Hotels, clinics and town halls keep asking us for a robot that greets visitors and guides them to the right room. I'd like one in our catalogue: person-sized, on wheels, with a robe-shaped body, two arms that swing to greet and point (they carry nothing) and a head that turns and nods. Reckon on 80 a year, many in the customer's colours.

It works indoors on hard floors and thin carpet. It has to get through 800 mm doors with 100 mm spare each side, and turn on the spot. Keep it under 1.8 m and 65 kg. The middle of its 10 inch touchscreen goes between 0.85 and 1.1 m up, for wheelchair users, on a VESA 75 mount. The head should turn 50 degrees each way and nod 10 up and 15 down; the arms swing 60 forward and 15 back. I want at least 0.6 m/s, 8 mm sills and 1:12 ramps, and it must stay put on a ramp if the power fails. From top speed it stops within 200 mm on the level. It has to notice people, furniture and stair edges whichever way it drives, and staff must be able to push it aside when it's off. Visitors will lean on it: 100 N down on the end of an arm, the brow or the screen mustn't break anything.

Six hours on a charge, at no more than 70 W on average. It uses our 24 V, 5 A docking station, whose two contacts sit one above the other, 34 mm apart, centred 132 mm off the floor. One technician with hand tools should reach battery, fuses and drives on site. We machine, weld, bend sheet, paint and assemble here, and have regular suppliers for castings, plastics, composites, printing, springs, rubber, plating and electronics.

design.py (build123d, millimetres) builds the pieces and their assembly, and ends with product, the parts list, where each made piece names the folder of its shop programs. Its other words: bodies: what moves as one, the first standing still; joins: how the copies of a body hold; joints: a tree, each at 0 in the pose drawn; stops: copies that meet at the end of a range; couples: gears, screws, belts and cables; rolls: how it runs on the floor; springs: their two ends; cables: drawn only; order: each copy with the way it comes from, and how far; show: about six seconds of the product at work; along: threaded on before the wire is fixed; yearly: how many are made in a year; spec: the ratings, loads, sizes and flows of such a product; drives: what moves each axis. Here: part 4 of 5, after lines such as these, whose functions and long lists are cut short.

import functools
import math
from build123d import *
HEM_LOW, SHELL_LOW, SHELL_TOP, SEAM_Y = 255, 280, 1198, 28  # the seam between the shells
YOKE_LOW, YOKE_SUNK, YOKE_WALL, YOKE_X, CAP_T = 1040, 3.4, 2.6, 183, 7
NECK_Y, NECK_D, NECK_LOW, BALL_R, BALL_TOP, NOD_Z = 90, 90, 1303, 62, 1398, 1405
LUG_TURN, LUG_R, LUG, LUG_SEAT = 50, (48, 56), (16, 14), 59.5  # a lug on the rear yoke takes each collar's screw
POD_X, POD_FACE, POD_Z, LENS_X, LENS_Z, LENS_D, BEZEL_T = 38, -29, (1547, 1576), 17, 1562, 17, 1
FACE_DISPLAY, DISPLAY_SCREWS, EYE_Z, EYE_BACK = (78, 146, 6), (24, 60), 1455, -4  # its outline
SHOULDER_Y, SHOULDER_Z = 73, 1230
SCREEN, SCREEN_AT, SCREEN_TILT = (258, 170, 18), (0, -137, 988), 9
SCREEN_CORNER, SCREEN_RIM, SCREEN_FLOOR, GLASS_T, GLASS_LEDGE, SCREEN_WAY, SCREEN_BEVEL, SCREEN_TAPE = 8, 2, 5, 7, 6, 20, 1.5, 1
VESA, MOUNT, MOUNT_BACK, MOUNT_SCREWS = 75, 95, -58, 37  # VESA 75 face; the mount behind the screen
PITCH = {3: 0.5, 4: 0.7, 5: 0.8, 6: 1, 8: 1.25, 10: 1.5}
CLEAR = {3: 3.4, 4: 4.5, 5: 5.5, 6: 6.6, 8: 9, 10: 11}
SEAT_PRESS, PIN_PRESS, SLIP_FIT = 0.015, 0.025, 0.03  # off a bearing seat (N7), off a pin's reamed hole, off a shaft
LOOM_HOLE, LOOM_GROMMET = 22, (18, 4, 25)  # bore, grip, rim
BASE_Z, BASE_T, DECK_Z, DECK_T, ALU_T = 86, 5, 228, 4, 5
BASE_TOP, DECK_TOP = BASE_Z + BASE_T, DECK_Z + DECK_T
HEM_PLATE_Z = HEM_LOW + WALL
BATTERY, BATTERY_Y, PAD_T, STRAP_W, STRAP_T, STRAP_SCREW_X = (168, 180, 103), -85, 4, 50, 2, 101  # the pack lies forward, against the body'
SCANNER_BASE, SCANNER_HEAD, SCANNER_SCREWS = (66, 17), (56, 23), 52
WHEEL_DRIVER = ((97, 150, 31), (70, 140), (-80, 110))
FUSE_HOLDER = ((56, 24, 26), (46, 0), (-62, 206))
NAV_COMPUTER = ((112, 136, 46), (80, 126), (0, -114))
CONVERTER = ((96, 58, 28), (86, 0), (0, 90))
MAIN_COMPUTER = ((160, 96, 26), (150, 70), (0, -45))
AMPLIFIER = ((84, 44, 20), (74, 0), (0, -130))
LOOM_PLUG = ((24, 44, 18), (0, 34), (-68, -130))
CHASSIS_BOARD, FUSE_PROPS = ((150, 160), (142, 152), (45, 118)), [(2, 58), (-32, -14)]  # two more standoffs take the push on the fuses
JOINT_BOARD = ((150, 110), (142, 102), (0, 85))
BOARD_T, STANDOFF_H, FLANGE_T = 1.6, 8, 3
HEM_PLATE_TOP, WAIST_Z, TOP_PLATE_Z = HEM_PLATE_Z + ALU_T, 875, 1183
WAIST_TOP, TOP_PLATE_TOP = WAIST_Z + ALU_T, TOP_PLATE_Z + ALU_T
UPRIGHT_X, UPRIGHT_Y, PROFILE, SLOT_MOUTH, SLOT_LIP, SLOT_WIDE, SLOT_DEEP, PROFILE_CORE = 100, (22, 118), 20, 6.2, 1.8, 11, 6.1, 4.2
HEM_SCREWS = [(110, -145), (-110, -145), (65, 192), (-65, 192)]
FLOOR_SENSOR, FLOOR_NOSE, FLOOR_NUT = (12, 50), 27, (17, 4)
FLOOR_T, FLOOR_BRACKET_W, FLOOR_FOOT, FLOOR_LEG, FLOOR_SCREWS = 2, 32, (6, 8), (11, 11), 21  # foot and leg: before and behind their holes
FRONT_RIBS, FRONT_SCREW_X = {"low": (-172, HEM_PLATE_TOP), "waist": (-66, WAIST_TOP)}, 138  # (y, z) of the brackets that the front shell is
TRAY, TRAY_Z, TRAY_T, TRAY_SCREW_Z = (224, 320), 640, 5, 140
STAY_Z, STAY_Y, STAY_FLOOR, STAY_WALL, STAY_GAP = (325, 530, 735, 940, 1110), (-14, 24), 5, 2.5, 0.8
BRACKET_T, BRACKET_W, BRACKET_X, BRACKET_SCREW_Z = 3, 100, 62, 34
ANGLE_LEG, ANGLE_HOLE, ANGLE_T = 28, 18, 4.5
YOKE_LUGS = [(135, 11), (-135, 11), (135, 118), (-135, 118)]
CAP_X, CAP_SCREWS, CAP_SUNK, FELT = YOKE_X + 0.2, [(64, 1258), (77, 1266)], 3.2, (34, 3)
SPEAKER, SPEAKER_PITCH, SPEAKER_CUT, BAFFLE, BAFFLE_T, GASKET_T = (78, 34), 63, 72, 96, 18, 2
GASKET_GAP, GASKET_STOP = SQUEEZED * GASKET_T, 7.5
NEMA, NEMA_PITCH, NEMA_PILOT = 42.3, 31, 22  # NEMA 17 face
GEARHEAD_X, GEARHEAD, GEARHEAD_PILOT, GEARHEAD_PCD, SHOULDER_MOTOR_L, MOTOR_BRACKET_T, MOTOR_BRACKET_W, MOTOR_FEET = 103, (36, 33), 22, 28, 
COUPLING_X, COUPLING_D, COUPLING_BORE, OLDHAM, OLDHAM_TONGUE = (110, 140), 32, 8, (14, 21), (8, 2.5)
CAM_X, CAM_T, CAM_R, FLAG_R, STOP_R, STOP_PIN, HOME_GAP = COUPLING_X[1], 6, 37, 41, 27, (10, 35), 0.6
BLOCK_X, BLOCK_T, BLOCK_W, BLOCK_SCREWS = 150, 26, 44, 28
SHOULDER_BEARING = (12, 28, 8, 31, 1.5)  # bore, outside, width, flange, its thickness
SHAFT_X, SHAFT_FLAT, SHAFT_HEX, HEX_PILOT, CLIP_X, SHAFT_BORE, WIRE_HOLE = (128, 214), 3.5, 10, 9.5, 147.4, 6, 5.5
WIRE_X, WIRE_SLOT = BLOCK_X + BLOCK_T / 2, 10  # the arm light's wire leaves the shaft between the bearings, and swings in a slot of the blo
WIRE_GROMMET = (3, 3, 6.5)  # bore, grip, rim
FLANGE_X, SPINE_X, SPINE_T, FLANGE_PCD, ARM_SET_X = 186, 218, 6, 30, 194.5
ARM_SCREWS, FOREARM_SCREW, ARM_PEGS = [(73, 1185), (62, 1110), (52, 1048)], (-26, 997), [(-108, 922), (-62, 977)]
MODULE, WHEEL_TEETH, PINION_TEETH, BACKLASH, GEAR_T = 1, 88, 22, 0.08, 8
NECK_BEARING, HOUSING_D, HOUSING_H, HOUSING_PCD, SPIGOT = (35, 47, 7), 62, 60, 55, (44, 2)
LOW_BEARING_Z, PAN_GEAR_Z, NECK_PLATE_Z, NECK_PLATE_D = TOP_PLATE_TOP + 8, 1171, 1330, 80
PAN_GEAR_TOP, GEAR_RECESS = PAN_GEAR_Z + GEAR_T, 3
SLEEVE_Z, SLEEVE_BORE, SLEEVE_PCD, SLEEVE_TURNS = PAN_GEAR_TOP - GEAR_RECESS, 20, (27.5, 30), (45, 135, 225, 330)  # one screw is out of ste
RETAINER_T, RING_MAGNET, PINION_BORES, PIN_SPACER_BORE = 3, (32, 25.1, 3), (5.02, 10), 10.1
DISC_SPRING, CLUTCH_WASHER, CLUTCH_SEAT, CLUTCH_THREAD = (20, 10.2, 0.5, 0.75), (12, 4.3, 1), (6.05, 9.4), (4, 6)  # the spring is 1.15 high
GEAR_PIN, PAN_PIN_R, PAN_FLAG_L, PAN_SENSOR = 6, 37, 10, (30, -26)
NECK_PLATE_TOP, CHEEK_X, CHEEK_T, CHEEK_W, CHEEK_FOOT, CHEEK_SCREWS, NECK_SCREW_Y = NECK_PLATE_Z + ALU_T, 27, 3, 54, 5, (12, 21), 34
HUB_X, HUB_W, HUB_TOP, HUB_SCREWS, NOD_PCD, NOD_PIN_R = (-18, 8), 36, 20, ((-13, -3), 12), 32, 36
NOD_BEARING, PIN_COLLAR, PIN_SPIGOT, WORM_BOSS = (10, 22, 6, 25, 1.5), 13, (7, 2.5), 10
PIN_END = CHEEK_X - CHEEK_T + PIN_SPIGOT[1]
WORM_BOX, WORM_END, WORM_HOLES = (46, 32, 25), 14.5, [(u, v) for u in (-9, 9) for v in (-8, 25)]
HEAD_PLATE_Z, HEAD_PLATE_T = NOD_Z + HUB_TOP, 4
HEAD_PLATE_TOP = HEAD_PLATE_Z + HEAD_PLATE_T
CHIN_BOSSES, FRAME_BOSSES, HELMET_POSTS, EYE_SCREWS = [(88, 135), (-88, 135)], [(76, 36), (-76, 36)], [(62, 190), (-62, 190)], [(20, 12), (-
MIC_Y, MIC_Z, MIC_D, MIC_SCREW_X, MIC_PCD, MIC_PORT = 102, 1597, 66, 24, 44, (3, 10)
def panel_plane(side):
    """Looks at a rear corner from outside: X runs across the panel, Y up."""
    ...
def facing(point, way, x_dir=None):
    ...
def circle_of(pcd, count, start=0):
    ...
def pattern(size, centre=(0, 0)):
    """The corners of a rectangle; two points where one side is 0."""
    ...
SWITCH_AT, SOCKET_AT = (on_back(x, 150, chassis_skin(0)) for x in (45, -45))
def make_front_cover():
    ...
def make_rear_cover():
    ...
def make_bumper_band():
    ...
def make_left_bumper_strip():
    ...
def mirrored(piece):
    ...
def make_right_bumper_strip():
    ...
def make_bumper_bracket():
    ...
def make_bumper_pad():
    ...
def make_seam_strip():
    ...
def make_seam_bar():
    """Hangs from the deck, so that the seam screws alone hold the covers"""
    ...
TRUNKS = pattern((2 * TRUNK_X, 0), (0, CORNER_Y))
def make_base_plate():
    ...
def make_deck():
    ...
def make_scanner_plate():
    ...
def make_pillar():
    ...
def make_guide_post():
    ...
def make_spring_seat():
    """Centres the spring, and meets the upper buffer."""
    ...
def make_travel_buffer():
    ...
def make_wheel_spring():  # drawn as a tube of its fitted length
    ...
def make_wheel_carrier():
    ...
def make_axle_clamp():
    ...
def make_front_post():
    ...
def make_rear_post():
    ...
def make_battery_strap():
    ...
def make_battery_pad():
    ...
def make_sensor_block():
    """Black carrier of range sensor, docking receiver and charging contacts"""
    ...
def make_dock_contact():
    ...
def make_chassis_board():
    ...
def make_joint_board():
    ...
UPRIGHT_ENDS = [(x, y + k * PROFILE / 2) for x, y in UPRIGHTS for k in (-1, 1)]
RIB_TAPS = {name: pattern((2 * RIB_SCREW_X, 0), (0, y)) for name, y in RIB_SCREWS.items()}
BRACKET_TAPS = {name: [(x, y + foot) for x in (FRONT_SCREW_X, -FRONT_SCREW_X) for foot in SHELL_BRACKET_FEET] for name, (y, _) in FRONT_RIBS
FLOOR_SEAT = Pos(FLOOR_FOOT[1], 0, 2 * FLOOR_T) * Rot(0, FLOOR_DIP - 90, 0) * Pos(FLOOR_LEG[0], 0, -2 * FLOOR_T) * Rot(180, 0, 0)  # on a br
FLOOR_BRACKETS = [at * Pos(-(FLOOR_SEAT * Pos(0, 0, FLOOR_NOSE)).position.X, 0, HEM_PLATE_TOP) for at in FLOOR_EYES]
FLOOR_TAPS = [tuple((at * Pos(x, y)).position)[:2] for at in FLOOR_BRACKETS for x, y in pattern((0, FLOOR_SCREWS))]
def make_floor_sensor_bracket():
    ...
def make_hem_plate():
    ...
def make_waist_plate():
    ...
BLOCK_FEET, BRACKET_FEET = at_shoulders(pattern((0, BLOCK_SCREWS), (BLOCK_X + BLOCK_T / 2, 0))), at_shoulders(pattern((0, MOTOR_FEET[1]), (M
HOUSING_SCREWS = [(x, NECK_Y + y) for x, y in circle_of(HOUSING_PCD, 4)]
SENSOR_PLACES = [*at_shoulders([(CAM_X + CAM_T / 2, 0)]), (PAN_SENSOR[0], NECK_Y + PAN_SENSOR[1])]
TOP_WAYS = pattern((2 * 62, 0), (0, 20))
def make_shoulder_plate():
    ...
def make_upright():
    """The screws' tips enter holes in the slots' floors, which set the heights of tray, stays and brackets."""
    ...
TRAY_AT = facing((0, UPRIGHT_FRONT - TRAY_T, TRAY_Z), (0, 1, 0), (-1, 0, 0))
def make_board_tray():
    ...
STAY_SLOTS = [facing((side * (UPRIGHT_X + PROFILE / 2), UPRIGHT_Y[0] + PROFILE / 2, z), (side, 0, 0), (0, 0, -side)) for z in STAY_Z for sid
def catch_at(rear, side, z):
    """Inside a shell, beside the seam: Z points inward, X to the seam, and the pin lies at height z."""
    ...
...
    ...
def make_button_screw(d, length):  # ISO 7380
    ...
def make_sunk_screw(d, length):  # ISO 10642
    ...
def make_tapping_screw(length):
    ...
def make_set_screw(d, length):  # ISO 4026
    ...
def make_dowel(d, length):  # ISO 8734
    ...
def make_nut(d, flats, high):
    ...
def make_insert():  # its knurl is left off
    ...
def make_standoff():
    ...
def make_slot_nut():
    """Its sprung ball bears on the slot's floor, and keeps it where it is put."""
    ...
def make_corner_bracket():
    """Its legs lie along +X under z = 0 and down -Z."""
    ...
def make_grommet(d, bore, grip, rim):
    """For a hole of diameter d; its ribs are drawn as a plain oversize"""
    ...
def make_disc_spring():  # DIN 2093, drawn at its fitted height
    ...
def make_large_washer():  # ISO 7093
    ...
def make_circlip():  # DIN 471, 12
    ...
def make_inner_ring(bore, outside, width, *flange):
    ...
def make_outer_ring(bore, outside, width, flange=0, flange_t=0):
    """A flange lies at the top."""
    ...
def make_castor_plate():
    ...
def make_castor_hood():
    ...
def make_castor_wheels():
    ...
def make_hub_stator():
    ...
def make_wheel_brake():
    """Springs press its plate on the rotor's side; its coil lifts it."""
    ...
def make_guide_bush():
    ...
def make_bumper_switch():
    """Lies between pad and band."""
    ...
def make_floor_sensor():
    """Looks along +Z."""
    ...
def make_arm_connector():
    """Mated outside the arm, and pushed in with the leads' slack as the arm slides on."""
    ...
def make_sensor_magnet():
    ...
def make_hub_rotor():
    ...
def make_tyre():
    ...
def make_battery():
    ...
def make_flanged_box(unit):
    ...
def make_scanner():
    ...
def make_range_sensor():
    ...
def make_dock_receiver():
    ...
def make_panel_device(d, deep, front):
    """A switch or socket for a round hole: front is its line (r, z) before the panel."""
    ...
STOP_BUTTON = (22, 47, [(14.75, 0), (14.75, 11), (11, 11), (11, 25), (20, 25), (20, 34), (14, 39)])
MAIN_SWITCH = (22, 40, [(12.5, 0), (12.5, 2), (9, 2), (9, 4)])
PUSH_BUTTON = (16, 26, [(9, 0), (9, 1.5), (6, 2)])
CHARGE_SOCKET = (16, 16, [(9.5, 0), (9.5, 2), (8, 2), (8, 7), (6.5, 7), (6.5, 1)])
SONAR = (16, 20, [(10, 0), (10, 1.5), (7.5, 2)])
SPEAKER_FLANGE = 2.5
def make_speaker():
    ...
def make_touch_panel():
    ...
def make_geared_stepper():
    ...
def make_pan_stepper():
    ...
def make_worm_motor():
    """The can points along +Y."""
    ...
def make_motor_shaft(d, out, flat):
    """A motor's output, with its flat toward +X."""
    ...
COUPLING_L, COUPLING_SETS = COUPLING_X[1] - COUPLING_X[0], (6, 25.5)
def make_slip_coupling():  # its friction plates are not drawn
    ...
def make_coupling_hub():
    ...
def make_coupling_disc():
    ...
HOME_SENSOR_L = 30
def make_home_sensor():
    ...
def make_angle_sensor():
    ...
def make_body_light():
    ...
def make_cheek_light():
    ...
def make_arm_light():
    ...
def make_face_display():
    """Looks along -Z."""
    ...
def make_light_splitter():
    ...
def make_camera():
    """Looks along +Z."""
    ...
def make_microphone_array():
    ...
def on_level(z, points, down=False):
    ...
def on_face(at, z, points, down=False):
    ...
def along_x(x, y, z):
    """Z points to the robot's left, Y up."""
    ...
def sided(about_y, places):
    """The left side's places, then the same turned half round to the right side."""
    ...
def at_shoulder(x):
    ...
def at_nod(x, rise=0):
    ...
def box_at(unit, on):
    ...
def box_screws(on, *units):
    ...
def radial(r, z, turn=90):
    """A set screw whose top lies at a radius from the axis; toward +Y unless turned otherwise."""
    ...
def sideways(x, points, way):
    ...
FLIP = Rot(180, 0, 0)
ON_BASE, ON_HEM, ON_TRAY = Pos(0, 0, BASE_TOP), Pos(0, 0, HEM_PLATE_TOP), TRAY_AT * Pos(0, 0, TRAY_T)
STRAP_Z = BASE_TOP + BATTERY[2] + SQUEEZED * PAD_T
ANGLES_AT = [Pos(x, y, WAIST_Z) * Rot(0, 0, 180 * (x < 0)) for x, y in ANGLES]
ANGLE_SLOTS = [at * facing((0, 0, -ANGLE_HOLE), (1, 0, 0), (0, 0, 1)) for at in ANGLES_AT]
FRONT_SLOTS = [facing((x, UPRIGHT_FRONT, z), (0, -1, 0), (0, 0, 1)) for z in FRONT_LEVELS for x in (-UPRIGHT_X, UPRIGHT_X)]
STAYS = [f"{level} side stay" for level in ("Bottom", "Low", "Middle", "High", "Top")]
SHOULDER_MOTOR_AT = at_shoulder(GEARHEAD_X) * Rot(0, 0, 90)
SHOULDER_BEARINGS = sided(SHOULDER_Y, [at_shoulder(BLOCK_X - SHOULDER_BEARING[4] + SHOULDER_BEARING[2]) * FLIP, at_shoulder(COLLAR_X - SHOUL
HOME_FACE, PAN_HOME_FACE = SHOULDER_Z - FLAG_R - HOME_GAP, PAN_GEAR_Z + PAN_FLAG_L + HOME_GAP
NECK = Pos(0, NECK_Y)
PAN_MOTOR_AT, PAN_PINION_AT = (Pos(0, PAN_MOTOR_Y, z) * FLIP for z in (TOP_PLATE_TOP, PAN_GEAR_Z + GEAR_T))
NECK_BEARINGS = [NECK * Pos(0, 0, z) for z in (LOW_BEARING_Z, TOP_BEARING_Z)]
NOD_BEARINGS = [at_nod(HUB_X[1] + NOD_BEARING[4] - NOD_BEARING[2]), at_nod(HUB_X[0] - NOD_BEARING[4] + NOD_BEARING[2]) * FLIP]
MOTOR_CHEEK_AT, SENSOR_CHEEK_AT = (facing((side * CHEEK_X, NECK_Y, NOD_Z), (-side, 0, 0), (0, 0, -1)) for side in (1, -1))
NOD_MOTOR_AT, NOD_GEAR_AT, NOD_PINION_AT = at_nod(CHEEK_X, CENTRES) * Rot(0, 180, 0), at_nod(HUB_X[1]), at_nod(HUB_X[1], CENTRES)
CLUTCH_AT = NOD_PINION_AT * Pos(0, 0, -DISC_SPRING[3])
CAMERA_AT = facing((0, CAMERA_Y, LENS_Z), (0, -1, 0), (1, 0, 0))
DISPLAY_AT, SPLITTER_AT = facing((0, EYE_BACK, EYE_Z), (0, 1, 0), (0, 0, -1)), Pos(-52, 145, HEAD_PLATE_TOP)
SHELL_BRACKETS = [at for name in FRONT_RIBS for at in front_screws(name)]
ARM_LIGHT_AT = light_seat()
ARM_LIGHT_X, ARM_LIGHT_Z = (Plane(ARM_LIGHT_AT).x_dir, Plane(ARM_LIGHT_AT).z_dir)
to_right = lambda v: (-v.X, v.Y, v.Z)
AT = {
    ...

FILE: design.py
    "Hem band screw": on_level(HEM_LOW, HEM_SCREWS, True),
    "Floor sensor bracket": FLOOR_BRACKETS,
    "Floor sensor": [at * FLOOR_SEAT for at in FLOOR_BRACKETS],
    "Floor sensor nut": [place for at in FLOOR_BRACKETS for place in (at * FLOOR_SEAT, at * FLOOR_SEAT * Pos(0, 0, -FLOOR_T) * FLIP)],
    "Floor bracket screw": on_level(HEM_PLATE_TOP + FLOOR_T, FLOOR_TAPS),
    "Body unit screw": [*box_screws(ON_HEM, NAV_COMPUTER, CONVERTER), *box_screws(ON_TRAY, MAIN_COMPUTER, AMPLIFIER, LOOM_PLUG)],
    "Slot nut": [at * Pos(0, 0, -SLOT_LIP) for at in (*ANGLE_SLOTS, *FRONT_SLOTS, *STAY_SLOTS)],
    "Corner bracket": ANGLES_AT,
    "Corner bracket screw": [at * Pos(0, 0, ANGLE_T) for at in ANGLE_SLOTS],
    "Waist plate screw": [at * Pos(ANGLE_HOLE, 0, -ANGLE_T) * FLIP for at in ANGLES_AT],
    "Tray screw": [at * Pos(0, 0, TRAY_T) for at in FRONT_SLOTS[:4]],
    "Screen bracket screw": [at * Pos(0, 0, BRACKET_T) for at in FRONT_SLOTS[4:]],
    **{stay: STAY_SLOTS[2 * k:2 * k + 2] for k, stay in enumerate(STAYS)},
    "Seam catch": [catch_at(rear, side, z) for rear in (0, 1) for z in STAY_Z for side in (1, -1)],
    "Stay screw": [at * Pos(0, 0, STAY_FLOOR) for at in STAY_SLOTS],
    "Loom grommet": [*on_level(DECK_Z + LOOM_GROMMET[1], TRUNKS, True), *(at * Pos(0, 0, -LOOM_GROMMET[1]) for at in (*on_level(HEM_PLATE_TOP, TRUNKS), *on_level(TOP_PLATE_TOP, TOP_WAYS), *on_level(HEAD_PLATE_TOP, [HEAD_WAY])))],
    "Upright top screw": on_level(TOP_PLATE_TOP, UPRIGHT_ENDS),
    "Motor bracket": sided(SHOULDER_Y, [at_shoulder(GEARHEAD_X) * Rot(0, 0, -90)]),
    "Shoulder motor": sided(SHOULDER_Y, [SHOULDER_MOTOR_AT]),
    "Gearhead screw": sided(SHOULDER_Y, on_face(SHOULDER_MOTOR_AT, MOTOR_BRACKET_T, circle_of(GEARHEAD_PCD, 4, 45))),
    "Motor bracket screw": on_level(TOP_PLATE_TOP + MOTOR_BRACKET_T, BRACKET_FEET),
    "Slip coupling": sided(SHOULDER_Y, [at_shoulder(COUPLING_X[0])]),
    "Coupling screw": sided(SHOULDER_Y, [at_shoulder(COUPLING_X[0]) * radial(SHAFT_FLAT + 12, z) for z in COUPLING_SETS]),
    "Shoulder block": sided(SHOULDER_Y, [at_shoulder(BLOCK_X)]),
    "Shoulder bearing": SHOULDER_BEARINGS,
    "Shoulder shaft": sided(SHOULDER_Y, [at_shoulder(SHAFT_X[0])]),
    "Circlip": sided(SHOULDER_Y, [at_shoulder(CLIP_X + 0.05)]),
    "Wire grommet": sided(SHOULDER_Y, [Pos(WIRE_X, SHOULDER_Y, SHOULDER_Z + SHOULDER_BEARING[0] / 2 - WIRE_GROMMET[1])]),
    "Arm connector": sided(SHOULDER_Y, [at_shoulder(SHAFT_X[1])]),
    "Shoulder stop pin": sided(SHOULDER_Y, [at_shoulder(CAM_X) * Pos(0, -STOP_R)]),
    "Stop cam": [at_shoulder(CAM_X), at_shoulder(-CAM_X - CAM_T)],
    "Shoulder block screw": on_level(TOP_PLATE_Z, BLOCK_FEET, True),
    "Home sensor": [*on_level(HOME_FACE, SENSOR_PLACES[:2]), *on_level(PAN_HOME_FACE, SENSOR_PLACES[2:], True)],
    "Home sensor nut": [*on_level(TOP_PLATE_Z, SENSOR_PLACES[:2], True), Pos(*SENSOR_PLACES[2], TOP_PLATE_TOP) * Rot(0, 0, 49)],
    "Pan motor screw": on_face(PAN_MOTOR_AT, ALU_T, pattern((NEMA_PITCH,) * 2)),
    "Neck bearing": NECK_BEARINGS,
    "Retainer screw": on_face(NECK, TOP_PLATE_TOP + HOUSING_H + RETAINER_T, RETAINER_HOLES),
    "Neck housing screw": on_level(TOP_PLATE_Z, HOUSING_SCREWS, True),
    "Pan gear screw": on_face(NECK, PAN_GEAR_Z, PAN_GEAR_DRILLS[CLEAR[3]], True),
    "Yoke screw": on_level(TOP_PLATE_Z, YOKE_LUGS, True),
    "Shell insert": [*(at * Pos(0, 0, -YOKE_SUNK - 0.1) for at in (*SHELL_AT, *HATCH_AT)), *SHELL_BRACKETS],
    "Shell bracket": SHELL_BRACKETS,
    "Shell bracket screw": [place for name, (_, z) in FRONT_RIBS.items() for place in on_level(z + BRACKET_T, BRACKET_TAPS[name])],
    "Front shell screw": [at * Pos(0, 0, BRACKET_T) for at in SHELL_BRACKETS],
    "Rib screw": [place for name, points in RIB_TAPS.items() for place in on_level(5 + (HEM_PLATE_TOP if "low" in name else WAIST_TOP), points)],
    "Speaker screw": on_face(SPEAKER_AT, -GASKET_GAP - SPEAKER_FLANGE - 3, SPEAKER_HOLES, True),
    "VESA screw": on_face(SCREEN_PLANE, -4, pattern((VESA, VESA)), True),
    "Screen mount screw": on_face(BRACKET_AT, 0, circle_of(2 * MOUNT_SCREWS, 4), True),
    "Shell screw": SHELL_AT,
    "Hatch screw": HATCH_AT,
    "Shoulder cap screw": [place for side in (1, -1) for place in sideways(side * (CAP_X + CAP_T - CAP_SUNK), CAP_SCREWS, side)],
    "Felt ring": sided(SHOULDER_Y, [at_shoulder(CAP_X + CAP_T - FELT[1])]),
    "Arm flange": sided(SHOULDER_Y, [at_shoulder(FLANGE_X)]),
    "Arm spine": [along_x(SPINE_X, 0, 0), along_x(-SPINE_X - SPINE_T, 0, 0)],
    "Spine screw": sided(SHOULDER_Y, on_face(at_shoulder(SPINE_X), SPINE_T, circle_of(FLANGE_PCD, 4, 45))),
    "Arm insert": [place for side in (1, -1) for place in sideways(side * (SPINE_X + SPINE_T), [*ARM_SCREWS, FOREARM_SCREW], -side)],
    "Forearm screw": [place for side in (1, -1) for place in sideways(side * SPINE_X, [FOREARM_SCREW], -side)],
    "Arm shell screw": [place for side in (1, -1) for place in sideways(side * (SPINE_X - 3), ARM_SCREWS, -side)],
    "Arm set screw": sided(SHOULDER_Y, [at_shoulder(ARM_SET_X) * radial((SHAFT_HEX - SLIP_FIT) / 2 + 6, 0)]),
    "Arm light": [ARM_LIGHT_AT, facing(to_right(ARM_LIGHT_AT.position), to_right(ARM_LIGHT_Z), to_right(ARM_LIGHT_X))],
    "Neck plate screw": on_face(NECK, NECK_PLATE_TOP, NECK_SUNK[1][3]),
    "Cheek screw": on_face(NECK, NECK_PLATE_TOP + CHEEK_T, CHEEK_HOLES[::-1]),
    "Nod motor screw": on_face(NOD_MOTOR_AT, CHEEK_T, WORM_HOLES),
    "Pinion set screw": [PAN_PINION_AT * radial(7, PINION_SET_Z, 0), NOD_PINION_AT * radial(7.5, PINION_SET_Z, 0)],
    "Nod bearing": NOD_BEARINGS,
    "Nod pin washer": [at * FLIP for at in (MOTOR_CHEEK_AT, SENSOR_CHEEK_AT)],
    "Nod pin screw": [at * FLIP * Pos(0, 0, CLUTCH_WASHER[2]) for at in (MOTOR_CHEEK_AT, SENSOR_CHEEK_AT)],
    "Nod gear screw": on_face(NOD_GEAR_AT, GEAR_T, NOD_GEAR_DRILLS[CLEAR[3]]),
    "Angle sensor screw": on_face(SENSOR_CHEEK_AT, 0, ANGLE_SENSOR_HOLES, True),
    "Neck shell": sided(NECK_Y, [NECK]),
    "Neck shell screw": on_face(NECK, NECK_PLATE_TOP + 4, pattern((0, 2 * NECK_SCREW_Y))),
    "Collar screw": [NECK * at * Pos(0, 0, LUG_SEAT) for at in LUG_AT],
    "Head carrier screw": on_level(HEAD_PLATE_TOP, HUB_HOLES),
    "Head shell screw": [*on_level(HEAD_PLATE_TOP, [*CHIN_BOSSES, *FRAME_BOSSES]), *on_level(HEAD_PLATE_Z, HELMET_POSTS, True)],
    "Display screw": on_face(DISPLAY_AT, BRACKET_T, pattern(DISPLAY_SCREWS)),
    "Display bracket screw": on_level(HEAD_PLATE_TOP + BRACKET_T, EYE_SCREWS),
    "Microphone gasket": on_face(Pos(0, MIC_Y), MIC_Z, MIC_PORTS),
    "Microphone screw": on_level(MIC_Z - 3, pattern((2 * MIC_SCREW_X, 0), (0, MIC_Y)), True),
}

if __name__ == "__main__":
    HERE = Location()
    assembly = Compound(children=[
        Pos(0, 0, BASE_Z) * make_base_plate(),  # Base plate-1
        *[at * make_castor_plate() for at in AT["Castor"]],  # Castor plate
        *[at * make_castor_hood() for at in AT["Castor"]],  # Castor hood
        *[at * make_castor_wheels() for at in AT["Castor"]],  # Castor wheel
        *[at * make_button_screw(5, 8) for at in AT["Castor screw"]],  # Castor screw
        *[at * make_pillar() for at in AT["Pillar"]],  # Pillar
        *[at * make_sunk_screw(6, 16) for at in AT["Pillar screw"]],  # Pillar screw
        *[at * make_hub_stator() for at in AT["Wheel"]],  # Hub motor stator
        *[at * make_wheel_brake() for at in AT["Wheel"]],  # Wheel brake
        *[at * make_hub_rotor() for at in AT["Wheel"]],  # Hub motor rotor
        *[at * make_tyre() for at in AT["Wheel"]],  # Tyre
        *[at * make_wheel_carrier() for at in AT["Wheel carrier"]],  # Wheel carrier
        *[at * make_axle_clamp() for at in AT["Axle clamp"]],  # Axle clamp
        *[at * make_cap_screw(5, 20) for at in AT["Axle clamp screw"]],  # Axle clamp screw
        *[at * make_guide_bush() for at in AT["Guide bush"]],  # Guide bush
        *[at * make_spring_seat() for at in AT["Spring seat"]],  # Spring seat
        *[at * make_guide_post() for at in AT["Guide post"]],  # Guide post
        *[at * make_travel_buffer() for at in AT["Travel buffer"]],  # Travel buffer
        *[at * make_wheel_spring() for at in AT["Wheel spring"]],  # Wheel spring
        *[at * make_button_screw(6, 16) for at in AT["Guide post screw"]],  # Guide post screw
        Pos(0, BATTERY_Y, BASE_TOP) * make_battery(),  # Battery-1
        Pos(0, BATTERY_Y, STRAP_Z - PAD_T) * make_battery_pad(),  # Battery pad-1
        Pos(0, BATTERY_Y, STRAP_Z) * make_battery_strap(),  # Battery strap-1
        *[at * make_button_screw(5, 8) for at in AT["Strap screw"]],  # Strap screw
        *[at * make_corner_bracket() for at in AT["Battery stop"]],  # Battery stop
        *[at * make_cap_screw(5, 10) for at in AT["Battery stop screw"]],  # Battery stop screw
        box_at(WHEEL_DRIVER, ON_BASE) * make_flanged_box(WHEEL_DRIVER),  # Wheel driver-1
        box_at(FUSE_HOLDER, ON_BASE) * make_flanged_box(FUSE_HOLDER),  # Main fuse-1
        *[at * make_button_screw(4, 8) for at in AT["Chassis unit screw"]],  # Chassis unit screw
        *[at * make_standoff() for at in AT["Board standoff"]],  # Board standoff
        box_at(CHASSIS_BOARD, ON_BASE) * Pos(0, 0, STANDOFF_H) * make_chassis_board(),  # Chassis board-1
        *[at * make_button_screw(3, 6) for at in AT["Board screw"]],  # Board screw
        HERE * make_sensor_block(),  # Sensor block-1
        HERE * make_range_sensor(),  # Range sensor-1
        HERE * make_dock_receiver(),  # Dock receiver-1
        *[at * make_dock_contact() for at in AT["Dock contact"]],  # Dock contact
        *[at * make_tapping_screw(13) for at in AT["Front sensor screw"]],  # Front sensor screw
        Pos(0, 0, DECK_Z) * make_deck(),  # Deck-1
        Pos(0, 0, DECK_TOP) * make_scanner_plate(),  # Scanner plate-1
        Pos(0, 0, DECK_TOP) * make_scanner(),  # Laser scanner-1
        *[at * make_button_screw(3, 8) for at in AT["Scanner screw"]],  # Scanner screw
        *[at * make_button_screw(4, 6) for at in AT["Scanner plate screw"]],  # Scanner plate screw
        HERE * make_front_cover(),  # Front cover-1
        HERE * make_rear_cover(),  # Rear cover-1
        *[at * make_bumper_bracket() for at in AT["Bumper bracket"]],  # Bumper bracket
        *[at * make_button_screw(5, 10) for at in AT["Bumper bracket screw"]],  # Bumper bracket screw
        *[at * make_bumper_pad() for at in AT["Bumper pad"]],  # Bumper pad
        *[at * make_bumper_switch() for at in AT["Bumper switch"]],  # Bumper switch
        HERE * make_bumper_band(),  # Bumper band-1
        HERE * make_left_bumper_strip(),  # Left bumper strip-1
        HERE * make_right_bumper_strip(),  # Right bumper strip-1
        *[at * make_seam_strip() for at in AT["Seam"]],  # Seam strip
        *[at * make_seam_bar() for at in AT["Seam"]],  # Seam bar
        *[at * make_insert() for at in AT["Seam insert"]],  # Seam insert
        *[at * make_tapping_screw(16) for at in AT["Seam bar screw"]],  # Seam bar screw
        *[at * make_button_screw(4, 10) for at in AT["Seam screw"]],  # Seam screw
        SWITCH_AT * make_panel_device(*MAIN_SWITCH),  # Main switch-1
        SOCKET_AT * make_panel_device(*CHARGE_SOCKET),  # Charge socket-1
        *[at * make_panel_device(*SONAR) for at in AT["Ultrasonic sensor"]],  # Ultrasonic sensor
        *[at * make_nut(22, 26, 4) for at in AT["Large panel nut"]],  # Large panel nut
        *[at * make_nut(16, 19, 2.5) for at in AT["Small panel nut"]],  # Small panel nut
        *[at * make_front_post() for at in AT["Front post"]],  # Front post
        *[at * make_rear_post() for at in AT["Rear post"]],  # Rear post
        Pos(0, 0, HEM_PLATE_Z) * make_hem_plate(),  # Hem plate-1
        *[at * make_cap_screw(8, 50) for at in AT["Body bolt"]],  # Body bolt
        *[at * make_upright() for at in AT["Upright"]],  # Upright
        *[at * make_sunk_screw(5, 16) for at in AT["Upright foot screw"]],  # Upright foot screw
        HERE * make_hem_band(),  # Hem band-1
        *[at * make_button_screw(4, 8) for at in AT["Hem band screw"]],  # Hem band screw
        *[at * make_floor_sensor_bracket() for at in AT["Floor sensor bracket"]],  # Floor sensor bracket
        *[at * make_floor_sensor() for at in AT["Floor sensor"]],  # Floor sensor
        *[at * make_nut(FLOOR_SENSOR[0], *FLOOR_NUT) for at in AT["Floor sensor nut"]],  # Floor sensor nut
        *[at * make_button_screw(4, 8) for at in AT["Floor bracket screw"]],  # Floor bracket screw
        box_at(NAV_COMPUTER, ON_HEM) * make_flanged_box(NAV_COMPUTER),  # Navigation computer-1
        box_at(CONVERTER, ON_HEM) * make_flanged_box(CONVERTER),  # Converter-1
        TRAY_AT * make_board_tray(),  # Board tray-1
        box_at(MAIN_COMPUTER, ON_TRAY) * make_flanged_box(MAIN_COMPUTER),  # Main computer-1
        box_at(AMPLIFIER, ON_TRAY) * make_flanged_box(AMPLIFIER),  # Amplifier-1
        box_at(LOOM_PLUG, ON_TRAY) * make_flanged_box(LOOM_PLUG),  # Loom connector-1
        box_at(JOINT_BOARD, ON_TRAY) * Pos(0, 0, STANDOFF_H) * make_joint_board(),  # Joint board-1
        *[at * make_button_screw(4, 8) for at in AT["Body unit screw"]],  # Body unit screw
        *[at * make_slot_nut() for at in AT["Slot nut"]],  # Slot nut
        *[at * make_corner_bracket() for at in AT["Corner bracket"]],  # Corner bracket
        *[at * make_cap_screw(5, 14) for at in AT["Corner bracket screw"]],  # Corner bracket screw
        *[at * make_cap_screw(5, 10) for at in AT["Waist plate screw"]],  # Waist plate screw
        Pos(0, 0, WAIST_Z) * make_waist_plate(),  # Waist plate-1
        BRACKET_AT * make_screen_bracket(),  # Screen bracket-1
        *[at * make_cap_screw(5, 14) for at in AT["Tray screw"]],  # Tray screw
        *[at * make_cap_screw(5, 14) for at in AT["Screen bracket screw"]],  # Screen bracket screw
        *[at * make_bottom_side_stay() for at in AT["Bottom side stay"]],  # Bottom side stay

        *[at * make_low_side_stay() for at in AT["Low side stay"]],  # Low side stay
        *[at * make_middle_side_stay() for at in AT["Middle side stay"]],  # Middle side stay
        *[at * make_high_side_stay() for at in AT["High side stay"]],  # High side stay
        *[at * make_top_side_stay() for at in AT["Top side stay"]],  # Top side stay
        *[at * make_cap_screw(5, 14) for at in AT["Stay screw"]],  # Stay screw
        *[at * make_grommet(LOOM_HOLE, *LOOM_GROMMET) for at in AT["Loom grommet"]],  # Loom grommet
        Pos(0, 0, TOP_PLATE_Z) * make_shoulder_plate(),  # Shoulder plate-1
        *[at * make_cap_screw(5, 16) for at in AT["Upright top screw"]],  # Upright top screw
        *[at * make_motor_bracket() for at in AT["Motor bracket"]],  # Motor bracket
        *[at * make_geared_stepper() for at in AT["Shoulder motor"]],  # Shoulder motor
        *[at * make_motor_shaft(8, 20, 15) for at in AT["Shoulder motor"]],  # Shoulder motor shaft
        *[at * make_button_screw(3, 8) for at in AT["Gearhead screw"]],  # Gearhead screw
        *[at * make_button_screw(5, 8) for at in AT["Motor bracket screw"]],  # Motor bracket screw
        *[at * make_slip_coupling() for at in AT["Slip coupling"]],  # Slip coupling
        *[at * make_coupling_disc() for at in AT["Slip coupling"]],  # Coupling disc
        *[at * make_coupling_hub() for at in AT["Slip coupling"]],  # Coupling hub
        *[at * make_set_screw(4, 12) for at in AT["Coupling screw"]],  # Coupling screw
        *[at * make_shoulder_block() for at in AT["Shoulder block"]],  # Shoulder block
        *[at * make_outer_ring(*SHOULDER_BEARING) for at in AT["Shoulder bearing"]],  # Shoulder bearing outer ring
        *[at * make_inner_ring(*SHOULDER_BEARING) for at in AT["Shoulder bearing"]],  # Shoulder bearing inner ring
        *[at * make_shoulder_shaft() for at in AT["Shoulder shaft"]],  # Shoulder shaft
        *[at * make_circlip() for at in AT["Circlip"]],  # Circlip
        *[at * make_grommet(WIRE_HOLE, *WIRE_GROMMET) for at in AT["Wire grommet"]],  # Wire grommet
        *[at * make_dowel(*STOP_PIN) for at in AT["Shoulder stop pin"]],  # Shoulder stop pin
        *[at * make_stop_cam() for at in AT["Stop cam"]],  # Stop cam
        *[at * make_cap_screw(5, 14) for at in AT["Shoulder block screw"]],  # Shoulder block screw
        *[at * make_home_sensor() for at in AT["Home sensor"]],  # Home sensor
        *[at * make_nut(8, 13, 4) for at in AT["Home sensor nut"]],  # Home sensor nut
        PAN_MOTOR_AT * make_pan_stepper(),  # Pan motor-1
        PAN_MOTOR_AT * make_motor_shaft(5, 24, 15),  # Pan motor shaft-1
        *[at * make_button_screw(3, 8) for at in AT["Pan motor screw"]],  # Pan motor screw
        PAN_PINION_AT * make_pan_pinion(),  # Pan pinion-1
        NECK * Pos(0, 0, TOP_PLATE_TOP - SPIGOT[1]) * make_neck_housing(),  # Neck housing-1
        *[at * make_outer_ring(*NECK_BEARING) for at in AT["Neck bearing"]],  # Neck bearing outer ring
        *[at * make_inner_ring(*NECK_BEARING) for at in AT["Neck bearing"]],  # Neck bearing inner ring
        NECK * Pos(0, 0, LOW_BEARING_Z + NECK_BEARING[2]) * make_bearing_spacer(),  # Bearing spacer-1
        NECK * Pos(0, 0, TOP_PLATE_TOP + HOUSING_H) * make_bearing_retainer(),  # Bearing retainer-1
        *[at * make_button_screw(3, 8) for at in AT["Retainer screw"]],  # Retainer screw
        *[at * make_button_screw(3, 10) for at in AT["Neck housing screw"]],  # Neck housing screw
        NECK * Pos(0, 0, SLEEVE_Z) * make_neck_sleeve(),  # Neck sleeve-1
        NECK * Pos(0, 0, PAN_GEAR_TOP) * make_distance_ring(),  # Distance ring-1
        NECK * Pos(0, 0, PAN_GEAR_Z) * make_pan_gear(),  # Pan gear-1
        NECK * Pos(*PAN_PINS[0], PAN_GEAR_Z) * make_dowel(GEAR_PIN, 16),  # Pan stop pin-1
        NECK * Pos(*PAN_PINS[1], PAN_GEAR_Z) * make_dowel(GEAR_PIN, PAN_FLAG_L),  # Pan home pin-1
        *[at * make_button_screw(3, 12) for at in AT["Pan gear screw"]],  # Pan gear screw
        HERE * make_front_yoke(),  # Front yoke-1
        HERE * make_rear_yoke(),  # Rear yoke-1
        *[at * make_tapping_screw(16) for at in AT["Yoke screw"]],  # Yoke screw
        *[at * make_insert() for at in AT["Shell insert"]],  # Shell insert
        HERE * make_front_shell(),  # Front shell-1
        HERE * make_low_front_rib(),  # Low front rib-1
        HERE * make_waist_front_rib(),  # Waist front rib-1
        *[at * make_shell_bracket() for at in AT["Shell bracket"]],  # Shell bracket
        *[at * make_button_screw(4, 8) for at in AT["Shell bracket screw"]],  # Shell bracket screw
        *[at * make_button_screw(4, 8) for at in AT["Front shell screw"]],  # Front shell screw
        HERE * make_low_rear_rib(),  # Low rear rib-1
        HERE * make_waist_rear_rib(),  # Waist rear rib-1
        *[at * make_button_screw(4, 10) for at in AT["Rib screw"]],  # Rib screw
        HERE * make_speaker_baffle(),  # Speaker baffle-1
        SPEAKER_AT * Pos(0, 0, -GASKET_T) * make_speaker_gasket(),  # Speaker gasket-1
        SPEAKER_AT * Pos(0, 0, -GASKET_GAP) * make_speaker(),  # Speaker-1
        SPEAKER_AT * Pos(0, 0, -GASKET_GAP - SPEAKER_FLANGE) * FLIP * make_speaker_box(),  # Speaker box-1
        *[at * make_tapping_screw(16) for at in AT["Speaker screw"]],  # Speaker screw
        HERE * make_screen_mount(),  # Screen mount-1
        SCREEN_PLANE * make_screen_housing(),  # Screen housing-1
        SCREEN_PLANE * Pos(0, 0, SCREEN[2] - GLASS_T) * make_screen_gasket(),  # Screen gasket-1
        SCREEN_PLANE * Pos(0, 0, SCREEN[2] - GLASS_T) * make_touch_panel(),  # Touch screen-1
        *[at * make_button_screw(4, 8) for at in AT["VESA screw"]],  # VESA screw
        *[at * make_tapping_screw(13) for at in AT["Screen mount screw"]],  # Screen mount screw
        HERE * make_rear_shell(),  # Rear shell-1
        panel_plane(1).location * make_left_side_panel(),  # Left side panel-1
        panel_plane(-1).location * make_right_side_panel(),  # Right side panel-1
        HERE * make_body_light(),  # Left body light-1
        HERE * mirrored(make_body_light()),  # Right body light-1
        HERE * make_hatch_frame(),  # Hatch frame-1
        STOP_AT * make_panel_device(*STOP_BUTTON),  # Emergency stop button-1
        RESET_AT * make_panel_device(*PUSH_BUTTON),  # Reset button-1
        RELEASE_AT * make_panel_device(*PUSH_BUTTON),  # Brake release button-1
        *[at * make_seam_catch() for at in AT["Seam catch"]],  # Seam catch
        *[at * make_button_screw(4, 10) for at in AT["Shell screw"]],  # Shell screw
        HERE * make_hatch(),  # Hatch-1
        *[at * make_button_screw(4, 10) for at in AT["Hatch screw"]],  # Hatch screw
        HERE * make_left_chest_trim(),  # Left chest trim-1
        HERE * make_right_chest_trim(),  # Right chest trim-1
        HERE * make_left_shoulder_cap(),  # Left shoulder cap-1
        HERE * make_right_shoulder_cap(),  # Right shoulder cap-1
        *[at * make_tapping_screw(13) for at in AT["Shoulder cap screw"]],  # Shoulder cap screw
        *[at * make_felt_ring() for at in AT["Felt ring"]],  # Felt ring
        *[at * make_arm_flange() for at in AT["Arm flange"]],  # Arm flange
        *[at * make_arm_spine() for at in AT["Arm spine"]],  # Arm spine
        *[at * make_arm_connector() for at in AT["Arm connector"]],  # Arm connector
        *[at * make_button_screw(4, 12) for at in AT["Spine screw"]],  # Spine screw
        HERE * make_left_outer_arm_shell(),  # Left outer arm shell-1
        HERE * make_right_outer_arm_shell(),  # Right outer arm shell-1
        HERE * make_left_inner_arm_shell(),  # Left inner arm shell-1
        HERE * make_right_inner_arm_shell(),  # Right inner arm shell-1
        HERE * make_left_hand_insert(),  # Left hand insert-1
        HERE * make_right_hand_insert(),  # Right hand insert-1
        *[at * make_arm_light() for at in AT["Arm light"]],  # Arm light
        *[at * make_insert() for at in AT["Arm insert"]],  # Arm insert
        *[at * make_button_screw(4, 12) for at in AT["Forearm screw"]],  # Forearm screw
        *[at * make_button_screw(4, 16) for at in AT["Arm shell screw"]],  # Arm shell screw
        *[at * make_set_screw(5, 6) for at in AT["Arm set screw"]],  # Arm set screw
        NECK * Pos(0, 0, NECK_PLATE_Z) * make_neck_plate(),  # Neck plate-1
        *[at * make_sunk_screw(3, 12) for at in AT["Neck plate screw"]],  # Neck plate screw
        MOTOR_CHEEK_AT * make_motor_cheek(),  # Motor cheek-1
        SENSOR_CHEEK_AT * make_sensor_cheek(),  # Sensor cheek-1
        *[at * make_button_screw(4, 8) for at in AT["Cheek screw"]],  # Cheek screw
        NOD_MOTOR_AT * make_worm_motor(),  # Nod motor-1
        NOD_MOTOR_AT * Rot(0, 0, 180) * make_motor_shaft(6, 14, 11),  # Nod motor shaft-1
        *[at * make_button_screw(3, 6) for at in AT["Nod motor screw"]],  # Nod motor screw
        CLUTCH_AT * make_clutch_hub(),  # Clutch hub-1
        NOD_PINION_AT * make_nod_pinion(),  # Nod pinion-1
        NOD_PINION_AT * FLIP * make_disc_spring(),  # Clutch spring-1
        CLUTCH_AT * FLIP * make_large_washer(),  # Clutch washer-1
        CLUTCH_AT * FLIP * Pos(0, 0, CLUTCH_WASHER[2]) * make_button_screw(4, 6),  # Clutch screw-1
        *[at * make_set_screw(3, 5) for at in AT["Pinion set screw"]],  # Pinion set screw
        at_nod(-PIN_END) * make_nod_pin(),  # Nod pin-1
        at_nod(CHEEK_T - CHEEK_X) * make_pin_spacer(),  # Pin spacer-1
        *[at * make_large_washer() for at in AT["Nod pin washer"]],  # Nod pin washer
        *[at * make_button_screw(4, 8) for at in AT["Nod pin screw"]],  # Nod pin screw
        at_nod(HUB_X[0]) * make_nod_hub(),  # Nod hub-1
        *[at * make_outer_ring(*NOD_BEARING) for at in AT["Nod bearing"]],  # Nod bearing outer ring
        *[at * make_inner_ring(*NOD_BEARING) for at in AT["Nod bearing"]],  # Nod bearing inner ring
        NOD_GEAR_AT * make_nod_gear(),  # Nod gear-1
        *[at * make_button_screw(3, 12) for at in AT["Nod gear screw"]],  # Nod gear screw
        NOD_GEAR_AT * Pos(0, -NOD_PIN_R) * make_dowel(GEAR_PIN, 20),  # Nod stop pin-1
        at_nod(HUB_X[0] - RING_MAGNET[2]) * make_sensor_magnet(),  # Sensor magnet-1
        SENSOR_CHEEK_AT * Pos(0, 0, CHEEK_T) * make_angle_sensor(),  # Nod angle encoder-1
        *[at * make_button_screw(3, 6) for at in AT["Angle sensor screw"]],  # Angle sensor screw
        *[at * make_neck_shell() for at in AT["Neck shell"]],  # Neck shell
        *[at * make_button_screw(4, 8) for at in AT["Neck shell screw"]],  # Neck shell screw
        NECK * make_left_collar(),  # Left collar-1
        NECK * make_right_collar(),  # Right collar-1
        *[at * make_tapping_screw(13) for at in AT["Collar screw"]],  # Collar screw
        Pos(0, 0, HEAD_PLATE_Z) * make_head_carrier(),  # Head carrier-1
        *[at * make_button_screw(3, 8) for at in AT["Head carrier screw"]],  # Head carrier screw
        HERE * make_chin_shell(),  # Chin shell-1
        HERE * make_face_frame(),  # Face frame-1
        HERE * make_spoiler(),  # Spoiler-1
        HERE * make_visor_rim(),  # Visor rim-1
        HERE * make_visor(),  # Visor-1
        HERE * make_cheek_light(),  # Left cheek light-1
        HERE * mirrored(make_cheek_light()),  # Right cheek light-1
        *[at * make_tapping_screw(13) for at in AT["Head shell screw"]],  # Head shell screw
        SPLITTER_AT * make_light_splitter(),  # Light splitter-1
        DISPLAY_AT * make_display_bracket(),  # Display bracket-1
        DISPLAY_AT * make_face_display(),  # Face display-1
        *[at * make_button_screw(3, 6) for at in AT["Display screw"]],  # Display screw
        *[at * make_button_screw(3, 8) for at in AT["Display bracket screw"]],  # Display bracket screw
        HERE * make_left_helmet_half(),  # Left helmet half-1
        HERE * make_right_helmet_half(),  # Right helmet half-1
        HERE * make_crown(),  # Crown-1
        CAMERA_AT * Pos(0, 0, CAMERA_Y - POD_FACE) * make_camera_bezel(),  # Camera bezel-1
        CAMERA_AT * make_camera(),  # Camera-1
        CAMERA_AT * Pos(0, 0, -8) * FLIP * make_tapping_screw(16),  # Camera screw-1
        *[at * make_microphone_gasket() for at in AT["Microphone gasket"]],  # Microphone gasket
        Pos(0, MIC_Y, MIC_Z) * make_microphone_array(),  # Microphone array-1
        *[at * make_tapping_screw(9.5) for at in AT["Microphone screw"]],  # Microphone screw
    ])


# ---------------------------------------------------------------- product

WHITE, GREY, DARK, BLACK, CYAN = "white paint", "#85888c paint", "#55585c paint", "black plastic", "#20e8f0 plastic"
MADE = [
    ("ABS", WHITE, ["Front cover", "Rear cover", "Front shell", "Rear shell", "Left side panel", "Right side panel"]),
    ("ABS", DARK, ["Bumper band", "Hem band"]),
    ("ABS", "white plastic", ["Seam catch"]),
    ("PC", "#15171a plastic", ["Visor"]),
    ("PA12", WHITE, ["Seam strip", "Hatch", "Left shoulder cap", "Right shoulder cap", "Left outer arm shell", "Right outer arm shell", "Left collar", "Right collar", "Chin shell", "Left helmet half", "Right helmet half"]),
    ("PA12", GREY, ["Front yoke", "Rear yoke", "Left inner arm shell", "Right inner arm shell", "Left hand insert", "Right hand insert",
                    "Neck shell", "Crown", "Spoiler", "Screen mount"]),
    ("PA12", "#b9bbbe paint", ["Face frame"]),
    ("PA12", DARK, ["Left bumper strip", "Right bumper strip"]),
    ("PA12", "black paint", ["Sensor block"]),
    ("PA12", "silver paint", ["Left chest trim", "Right chest trim", "Visor rim"]),
    ("PA12", "grey plastic", ["Seam bar", "Hatch frame", "Low front rib", "Waist front rib", "Low rear rib", "Waist rear rib", *STAYS, "Speaker baffle", "Speaker box"]),
    ("mild steel S235", "blackened steel", ["Base plate", "Deck", "Scanner plate", "Axle clamp", "Battery strap", "Pillar", "Front post"]),
    ("alloy steel 42CrMo4", "blackened steel", ["Shoulder shaft", "Stop cam"]),
    ("stainless steel 303", "stainless steel", ["Nod pin", "Clutch hub"]),
    ("hardened shaft steel", "ground steel", ["Guide post"]),  # 12 h6 linear shaft
    ("spring steel", "zinc steel", ["Wheel spring"]),
    ("aluminium 5052-H32", "aluminium", ["Hem plate", "Waist plate", "Shoulder plate", "Board tray", "Screen bracket", "Shell bracket", "Motor bracket", "Bearing retainer",
                                         "Neck plate", "Motor cheek", "Sensor cheek", "Head carrier", "Display bracket", "Bumper bracket", "Floor sensor bracket", "Camera bezel"]),
    ("aluminium 6061-T6", "aluminium", ["Wheel carrier", "Shoulder block", "Arm flange", "Arm spine", "Neck housing", "Neck sleeve", "Bearing spacer", "Distance ring", "Nod hub", "Pin spacer", "Screen housing"]),
    ("aluminium 6061-T6", "aluminium", ["Pan gear", "Nod gear"]),  # hard-anodised and greased
    ("aluminium 6061-T6", "black paint", ["Rear post"]),
    ("aluminium 6063-T6", "aluminium", ["Upright"]),
    ("brass C360", "brass", ["Pan pinion", "Nod pinion"]),
    ("acetal (POM)", "white plastic", ["Spring seat"]),
    ("phosphor bronze", "nickel", ["Dock contact"]),
    ("rubber", "black rubber", ["Travel buffer"]),
    ("foam", "black foam", ["Battery pad", "Bumper pad", "Speaker gasket", "Screen gasket", "Microphone gasket"]),
    ("felt", "grey felt", ["Felt ring"]),
    ("FR4", "green plastic", ["Chassis board", "Joint board"]),
]
STANDARD = {
    "ISO4762 M5x10": ["Waist plate screw", "Battery stop screw"], "ISO4762 M5x14": ["Corner bracket screw", "Tray screw", "Screen bracket screw", "Stay screw", "Shoulder block screw"],
    "ISO4762 M5x16": ["Upright top screw"], "ISO4762 M5x20": ["Axle clamp screw"], "ISO4762 M8x50": ["Body bolt"],
    "ISO7380 M3x6": ["Board screw", "Nod motor screw", "Angle sensor screw", "Display screw"],
    "ISO7380 M3x8": ["Scanner screw", "Gearhead screw", "Pan motor screw", "Retainer screw", "Head carrier screw", "Display bracket screw"],
    "ISO7380 M3x10": ["Neck housing screw"], "ISO7380 M3x12": ["Pan gear screw", "Nod gear screw"], "ISO7380 M4x6": ["Scanner plate screw", "Clutch screw"],
    "ISO7380 M4x8": ["Chassis unit screw", "Hem band screw", "Body unit screw", "Shell bracket screw", "Front shell screw", "VESA screw", "Cheek screw", "Nod pin screw", "Neck shell screw", "Floor bracket screw"],
    "ISO7380 M4x10": ["Seam screw", "Rib screw", "Shell screw", "Hatch screw"], "ISO7380 M4x12": ["Spine screw", "Forearm screw"], "ISO7380 M4x16": ["Arm shell screw"],
    "ISO7380 M5x8": ["Strap screw", "Motor bracket screw", "Castor screw"], "ISO7380 M5x10": ["Bumper bracket screw"], "ISO7380 M6x16": ["Guide post screw"],
    "ISO10642 M3x12": ["Neck plate screw"], "ISO10642 M5x16": ["Upright foot screw"], "ISO10642 M6x16": ["Pillar screw"],
    "TAPPING 3.5x9.5": ["Microphone screw"], "TAPPING 3.5x13": ["Front sensor screw", "Screen mount screw", "Shoulder cap screw", "Collar screw", "Head shell screw"],
    "TAPPING 3.5x16": ["Seam bar screw", "Yoke screw", "Speaker screw", "Camera screw"],
    "ISO4026 M3x5": ["Pinion set screw"], "ISO4026 M4x12": ["Coupling screw"], "ISO4026 M5x6": ["Arm set screw"],
    "ISO4035 M8x1": ["Home sensor nut"], "INSERT M4x6": ["Seam insert", "Shell insert", "Arm insert"],
}


def thread(male, d, start, end, pitch=None):
    return {"male": male, "d": d, "pitch": pitch or PITCH[d], "from": list(start), "to": list(end)}


def tapped_face(d, points, depth):
    return [thread(False, d, (x, y, 0), (x, y, -depth)) for x, y in points]


def unit(name, material, finish, grams, threads=None):
    return {"bought": name, "material": material, "finish": finish, "grams": grams, **({"threads": threads} if threads else {})}


def panel_thread(device, pitch):
    return [thread(True, device[0], (0, 0, 0), (0, 0, -12), pitch)]


CASTOR = "twin-wheel swivel castor, 75 mm PU wheels on one axle, offset 22, plate 76 x 58, 60 kg"
HUB_MOTOR = "hub servo motor 6.5 inch, 24 V 150 W, 5 N m, with Hall sensors, 1024-line encoder and spring-applied brake 4 N m"
SHOULDER_MOTOR = "NEMA 17 stepper motor with 14:1 planetary gearbox, 1.3 A, 3 N m, D shaft 8"
PAN_MOTOR = "NEMA 17 stepper motor 40 long with plug, 1.3 A, 0.42 N m, D shaft 5"
NOD_MOTOR = "self-locking worm gear motor, type 370, 24 V 0.4 A, 30 rpm, 0.5 N m, D shaft 6"
LIGHT_STRIP = "LED neon strip 4 mm in PVC, cyan, 24 V 4 W a metre"
COUPLING = "friction slip coupling 3 N m with Oldham coupling, both bores 8"
BOUGHT = {
    "Castor plate": unit(CASTOR, "mild steel", "zinc steel", 135),
    "Castor hood": unit(CASTOR, "PA6", BLACK, 55),
    "Castor wheel": unit(CASTOR, "PA6", BLACK, 90),
    "Hub motor stator": unit(HUB_MOTOR, "steel", "steel", 1500),
    "Wheel brake": unit(HUB_MOTOR, "steel", "steel", 450),
    "Hub motor rotor": unit(HUB_MOTOR, "aluminium", "black paint", 1100),
    "Tyre": unit(HUB_MOTOR, "rubber", "black rubber", 450),
    "Guide bush": unit("long linear ball bush LM12LUU 12 x 21 x 57, 657 N", "bearing steel", "ground steel", 80),
    "Battery": unit("lithium iron phosphate battery pack 24 V 20 Ah with protection board and thermistor", "plastic", "blue plastic", 4800),
    "Wheel driver": unit("two-channel hub servo motor driver 24 V, 2 x 15 A, RS-485", "aluminium", "black paint", 430),
    "Main fuse": unit("blade fuse 30 A in a covered holder", "plastic", BLACK, 30),
    "Floor sensor": unit("infrared time-of-flight distance sensor M12 x 1, class 1, to 2 m, output 0.5 to 4.5 V, 5 V 0.2 W", "brass", "nickel", 20,
                         [thread(True, FLOOR_SENSOR[0], (0, 0, FLOOR_NOSE), (0, 0, FLOOR_NOSE - FLOOR_SENSOR[1]), 1)]),
    "Floor sensor nut": unit("thin sensor nut M12x1, hexagon 17, 4 thick, brass", "brass", "nickel", 4.5, [thread(False, FLOOR_SENSOR[0], (0, 0, 0), (0, 0, FLOOR_NUT[1]), 1)]),
    "Ultrasonic sensor": unit("ultrasonic distance sensor M16 x 1, output 0.5 to 4.5 V, 5 V 0.1 W", "plastic", "white plastic", 8, panel_thread(SONAR, 1)),
    "Bumper switch": unit("pressure-sensitive switch strip 20 mm wide in PVC, 10 N, 1 NO with 8k2 end resistor, 30 V 50 mA", "PVC", BLACK, 12),
    "Board standoff": unit("brass board standoff M3 x 8, male and female", "brass", "brass", 1.7, [thread(True, 3, (0, 0, 0), (0, 0, -6)), thread(False, 3, (0, 0, STANDOFF_H), (0, 0, 2))]),
    "Range sensor": unit("depth camera module with infrared projector, 5 V 1.5 W", "plastic", BLACK, 30),
    "Dock receiver": unit("infrared docking receiver module, 5 V", "plastic", BLACK, 10),
    "Laser scanner": unit("360 degree laser scanner (lidar), 25 m, 5 V 2.5 W", "plastic", BLACK, 190, tapped_face(3, pattern((SCANNER_SCREWS,) * 2), 8)),
    "Main switch": unit("latching push switch 22 mm, 24 V 20 A", "stainless steel", "stainless steel", 40, panel_thread(MAIN_SWITCH, 1.5)),
    "Charge socket": unit("GX16 panel socket, 4 pins, keyed, 5 A", "zinc", "nickel", 14, panel_thread(CHARGE_SOCKET, 1)),
    "Emergency stop button": unit("emergency stop button 22 mm, 40 mm head, twist release, 2 NC", "plastic", "red plastic", 45, panel_thread(STOP_BUTTON, 1.5)),
    "Reset button": unit("stainless reset push button for a 16 mm hole, 1 NO, 2 A", "stainless steel", "stainless steel", 12, panel_thread(PUSH_BUTTON, 1)),
    "Brake release button": unit("stainless momentary push button for a 16 mm hole, 1 NO, 2 A", "stainless steel", "stainless steel", 12, panel_thread(PUSH_BUTTON, 1)),
    "Large panel nut": unit("panel nut M22x1.5", "brass", "nickel", 7, [thread(False, 22, (0, 0, 0), (0, 0, 4), 1.5)]),
    "Small panel nut": unit("thin panel nut M16x1, hexagon 19, 2.5 thick, brass", "brass", "nickel", 2.4, [thread(False, 16, (0, 0, 0), (0, 0, 2.5), 1)]),
    "Navigation computer": unit("fanless navigation computer with inertial unit, 12 V 12 W", "aluminium", "black paint", 700),
    "Converter": unit("DC-DC converter 24 V to 12 V, 10 A", "aluminium", "aluminium", 260),
    "Main computer": unit("quad-core 1.8 GHz computer, 2 GB, wireless, 12 V 6 W, in its case", "aluminium", "black paint", 320),
    "Amplifier": unit("class D audio amplifier module 12 V, 10 W out", "aluminium", "black paint", 70),
    "Loom connector": unit("keyed eight-way plug and socket on a flange, 5 A", "plastic", BLACK, 12),
    "Slot nut": unit("sliding slot nut M5 with spring ball, for 20 mm profile", "mild steel", "zinc steel", 3.6, [thread(False, 5, (0, 0, 0.9), (0, 0, -3.6))]),
    **dict.fromkeys(["Corner bracket", "Battery stop"], unit("cast corner bracket 28 x 28 for 20 mm profile", "aluminium", "aluminium", 14)),
    "Shoulder motor": unit(SHOULDER_MOTOR, "steel", "black paint", 440, tapped_face(3, circle_of(GEARHEAD_PCD, 4, 45), 7)),
    "Shoulder motor shaft": unit(SHOULDER_MOTOR, "steel", "steel", 12),
    **{name: unit(COUPLING, "aluminium", "aluminium", grams, [thread(False, 4, (0, COUPLING_BORE / 2, z), (0, COUPLING_D / 2, z))]) for name, grams, z in zip(("Slip coupling", "Coupling hub"), (48, 20), COUPLING_SETS)},
    "Coupling disc": unit(COUPLING, "acetal (POM)", BLACK, 5),
    **{name: unit(f"hardened dowel pin {d} m6 x {length}, steel, ISO 8734", "steel", "steel", round(0.0062 * d * d * length, 1))
       for name, d, length in (("Shoulder stop pin", *STOP_PIN), ("Pan stop pin", GEAR_PIN, 16), ("Pan home pin", GEAR_PIN, PAN_FLAG_L), ("Nod stop pin", GEAR_PIN, 20))},
    "Clutch spring": {**unit("disc spring DIN 2093 C, 20 x 10.2 x 0.5, 254 N", "spring steel", "blackened steel", 0.9), "flexible": True},
    **dict.fromkeys(["Clutch washer", "Nod pin washer"], unit("large washer ISO7093 M4, 12 x 1", "mild steel", "zinc steel", 0.8)),
    "Loom grommet": unit("push-in rubber grommet for a 22 mm hole, bore 18", "rubber", "black rubber", 1),
    "Circlip": unit("shaft circlip DIN 471 12 x 1, groove 11.5 x 1.1", "spring steel", "blackened steel", 0.5),
    "Wire grommet": unit("slit push-in silicone grommet for a 5.5 mm hole, bore 3", "silicone", "black rubber", 0.1),
    "Arm connector": unit("keyed two-way wire-to-wire connector, plug and socket, 1.25 mm pitch, 50 V 1 A", "plastic", "white plastic", 0.2),
    "Home sensor": unit("flush inductive proximity home switch M8 x 1, 24 V, NPN", "stainless steel", "nickel", 10, [thread(True, 8, (0, 0, 0), (0, 0, -HOME_SENSOR_L), 1)]),
    "Pan motor": unit(PAN_MOTOR, "steel", "black paint", 275, tapped_face(3, pattern((NEMA_PITCH,) * 2), 4.5)),
    "Pan motor shaft": unit(PAN_MOTOR, "steel", "steel", 5),
    "Nod motor": unit(NOD_MOTOR, "steel", "zinc steel", 150, tapped_face(3, WORM_HOLES, 5)),
    "Nod motor shaft": unit(NOD_MOTOR, "steel", "steel", 5),
    "Nod angle encoder": unit("side-shaft Hall angle sensor module for a ring magnet, 12 bits, 5 V", "plastic", BLACK, 3, [thread(False, 3, (x, y, 0), (x, y, ANGLE_SENSOR_T)) for x, y in ANGLE_SENSOR_HOLES]),
    "Sensor magnet": unit("ring magnet 32 x 25 x 3, magnetised across its diameter", "neodymium", "nickel", 7),
    "Speaker": unit("3 inch loudspeaker with square frame, 4 ohm, 10 W", "steel", BLACK, 190),
    "Touch screen": unit("10.1 inch touch display with cover glass, 12 V 4 W", "glass", "#3d3d40 plastic", 480),
    "Left body light": unit(LIGHT_STRIP, "PVC", CYAN, 25), "Right body light": unit(LIGHT_STRIP, "PVC", CYAN, 25),
    "Left cheek light": unit(LIGHT_STRIP, "PVC", CYAN, 5), "Right cheek light": unit(LIGHT_STRIP, "PVC", CYAN, 5),
    "Arm light": unit("LED light bar, cyan, 24 V 0.3 W", "PC", CYAN, 1.5),
    "Light splitter": unit("self-adhesive splitter with three keyed two-way sockets of 1.25 mm pitch, 24 V 1 A", "plastic", "white plastic", 3),
    "Face display": unit("6 inch LCD display module in a metal frame, HDMI and USB, 5 V 2 W", "glass", BLACK, 110, tapped_face(3, pattern(DISPLAY_SCREWS), 4)),
    "Camera": unit("two-lens camera module, 2 megapixels, USB 5 V", "plastic", BLACK, 20),
    "Microphone array": unit("four-microphone ring array, USB 5 V", "FR4", BLACK, 18),
    **{f"{place} bearing {part} ring": unit(name, "bearing steel", "steel", grams * share)
       for place, name, grams in (("Shoulder", "flanged ball bearing F6001 12 x 28 x 8", 24), ("Neck", "thin ball bearing 6807 35 x 47 x 7", 28), ("Nod", "flanged ball bearing F6900 10 x 22 x 6", 11))
       for part, share in (("outer", 0.75), ("inner", 0.25))},
}
PLANNED = {"Shoulder plate": {"threads": [thread(False, 8, (x, y, 0), (x, y, ALU_T), 1) for x, y in SENSOR_PLACES]}}
SHARED = {"Castor": "Castor", "Hub motor": "Wheel", "Wheel brake": "Wheel", "Tyre": "Wheel", "Coupling": "Slip coupling", "Shoulder motor": "Shoulder motor", "Shoulder bearing": "Shoulder bearing",
          "Neck bearing": "Neck bearing", "Nod bearing": "Nod bearing", "Seam strip": "Seam", "Seam bar": "Seam"}


def places(piece):
    return AT.get(piece) or next((AT[key] for start, key in SHARED.items() if piece.startswith(start)), [None])


def copies(*pieces, part=0, of=1):
    """The names of all copies of the pieces, or of one of so many equal parts of each."""
    return [f"{piece}-{k + 1}" for piece in pieces for count in [len(places(piece))] for k in range(count * part // of, count * (part + 1) // of)]


def one_side(side, *pieces):
    return copies(*pieces, part=side, of=2)


def rings(place, k):
    return [f"{place} bearing {part} ring-{k}" for part in ("outer", "inner")]


def vector(v):
    return [round(u, 4) for u in v]


def put(names, way=(0, 0, 1), travel=60):
    names = [names] if isinstance(names, str) else names
    return {"put": [name if name[0] == "@" or name[-1].isdigit() else name + "-1" for name in names], "from": vector(way), "travel": travel}


def led_in(name, *moves):
    return {"put": put(name)["put"], "path": [list(move) for move in moves]}


def drive_in(piece, which=None, travel=25, back=False):
    """Steps that put copies in along their own axes; which: their numbers."""
    ways = {}
    for k, at in enumerate(places(piece), 1):
        if which is None or k in which:
            ways.setdefault(tuple(vector(Plane(at).z_dir * (-1 if back else 1))), []).append(f"{piece}-{k}")
    return [put(names, way, travel) for way, names in ways.items()]


def group(name, steps, way=(0, 0, 1), travel=60):
    return [{"group": name, "steps": steps}, put("@" + name, way, travel)]


def numbers(side, count):
    return range(side * count + 1, (side + 1) * count + 1)


def out_of(at):
    return Plane(at).z_dir


HANDS = ("Left", "Right")
BELOW, FRONT, BEHIND, LEFT, RIGHT = (0, 0, -1), (0, -1, 0), (0, 1, 0), (1, 0, 0), (-1, 0, 0)
OUTWARD, INWARD = (LEFT, RIGHT), (RIGHT, LEFT)
CASTOR_PARTS, HUB_PARTS = ("Castor plate", "Castor hood", "Castor wheel"), ("Hub motor stator", "Wheel brake", "Hub motor rotor", "Tyre")
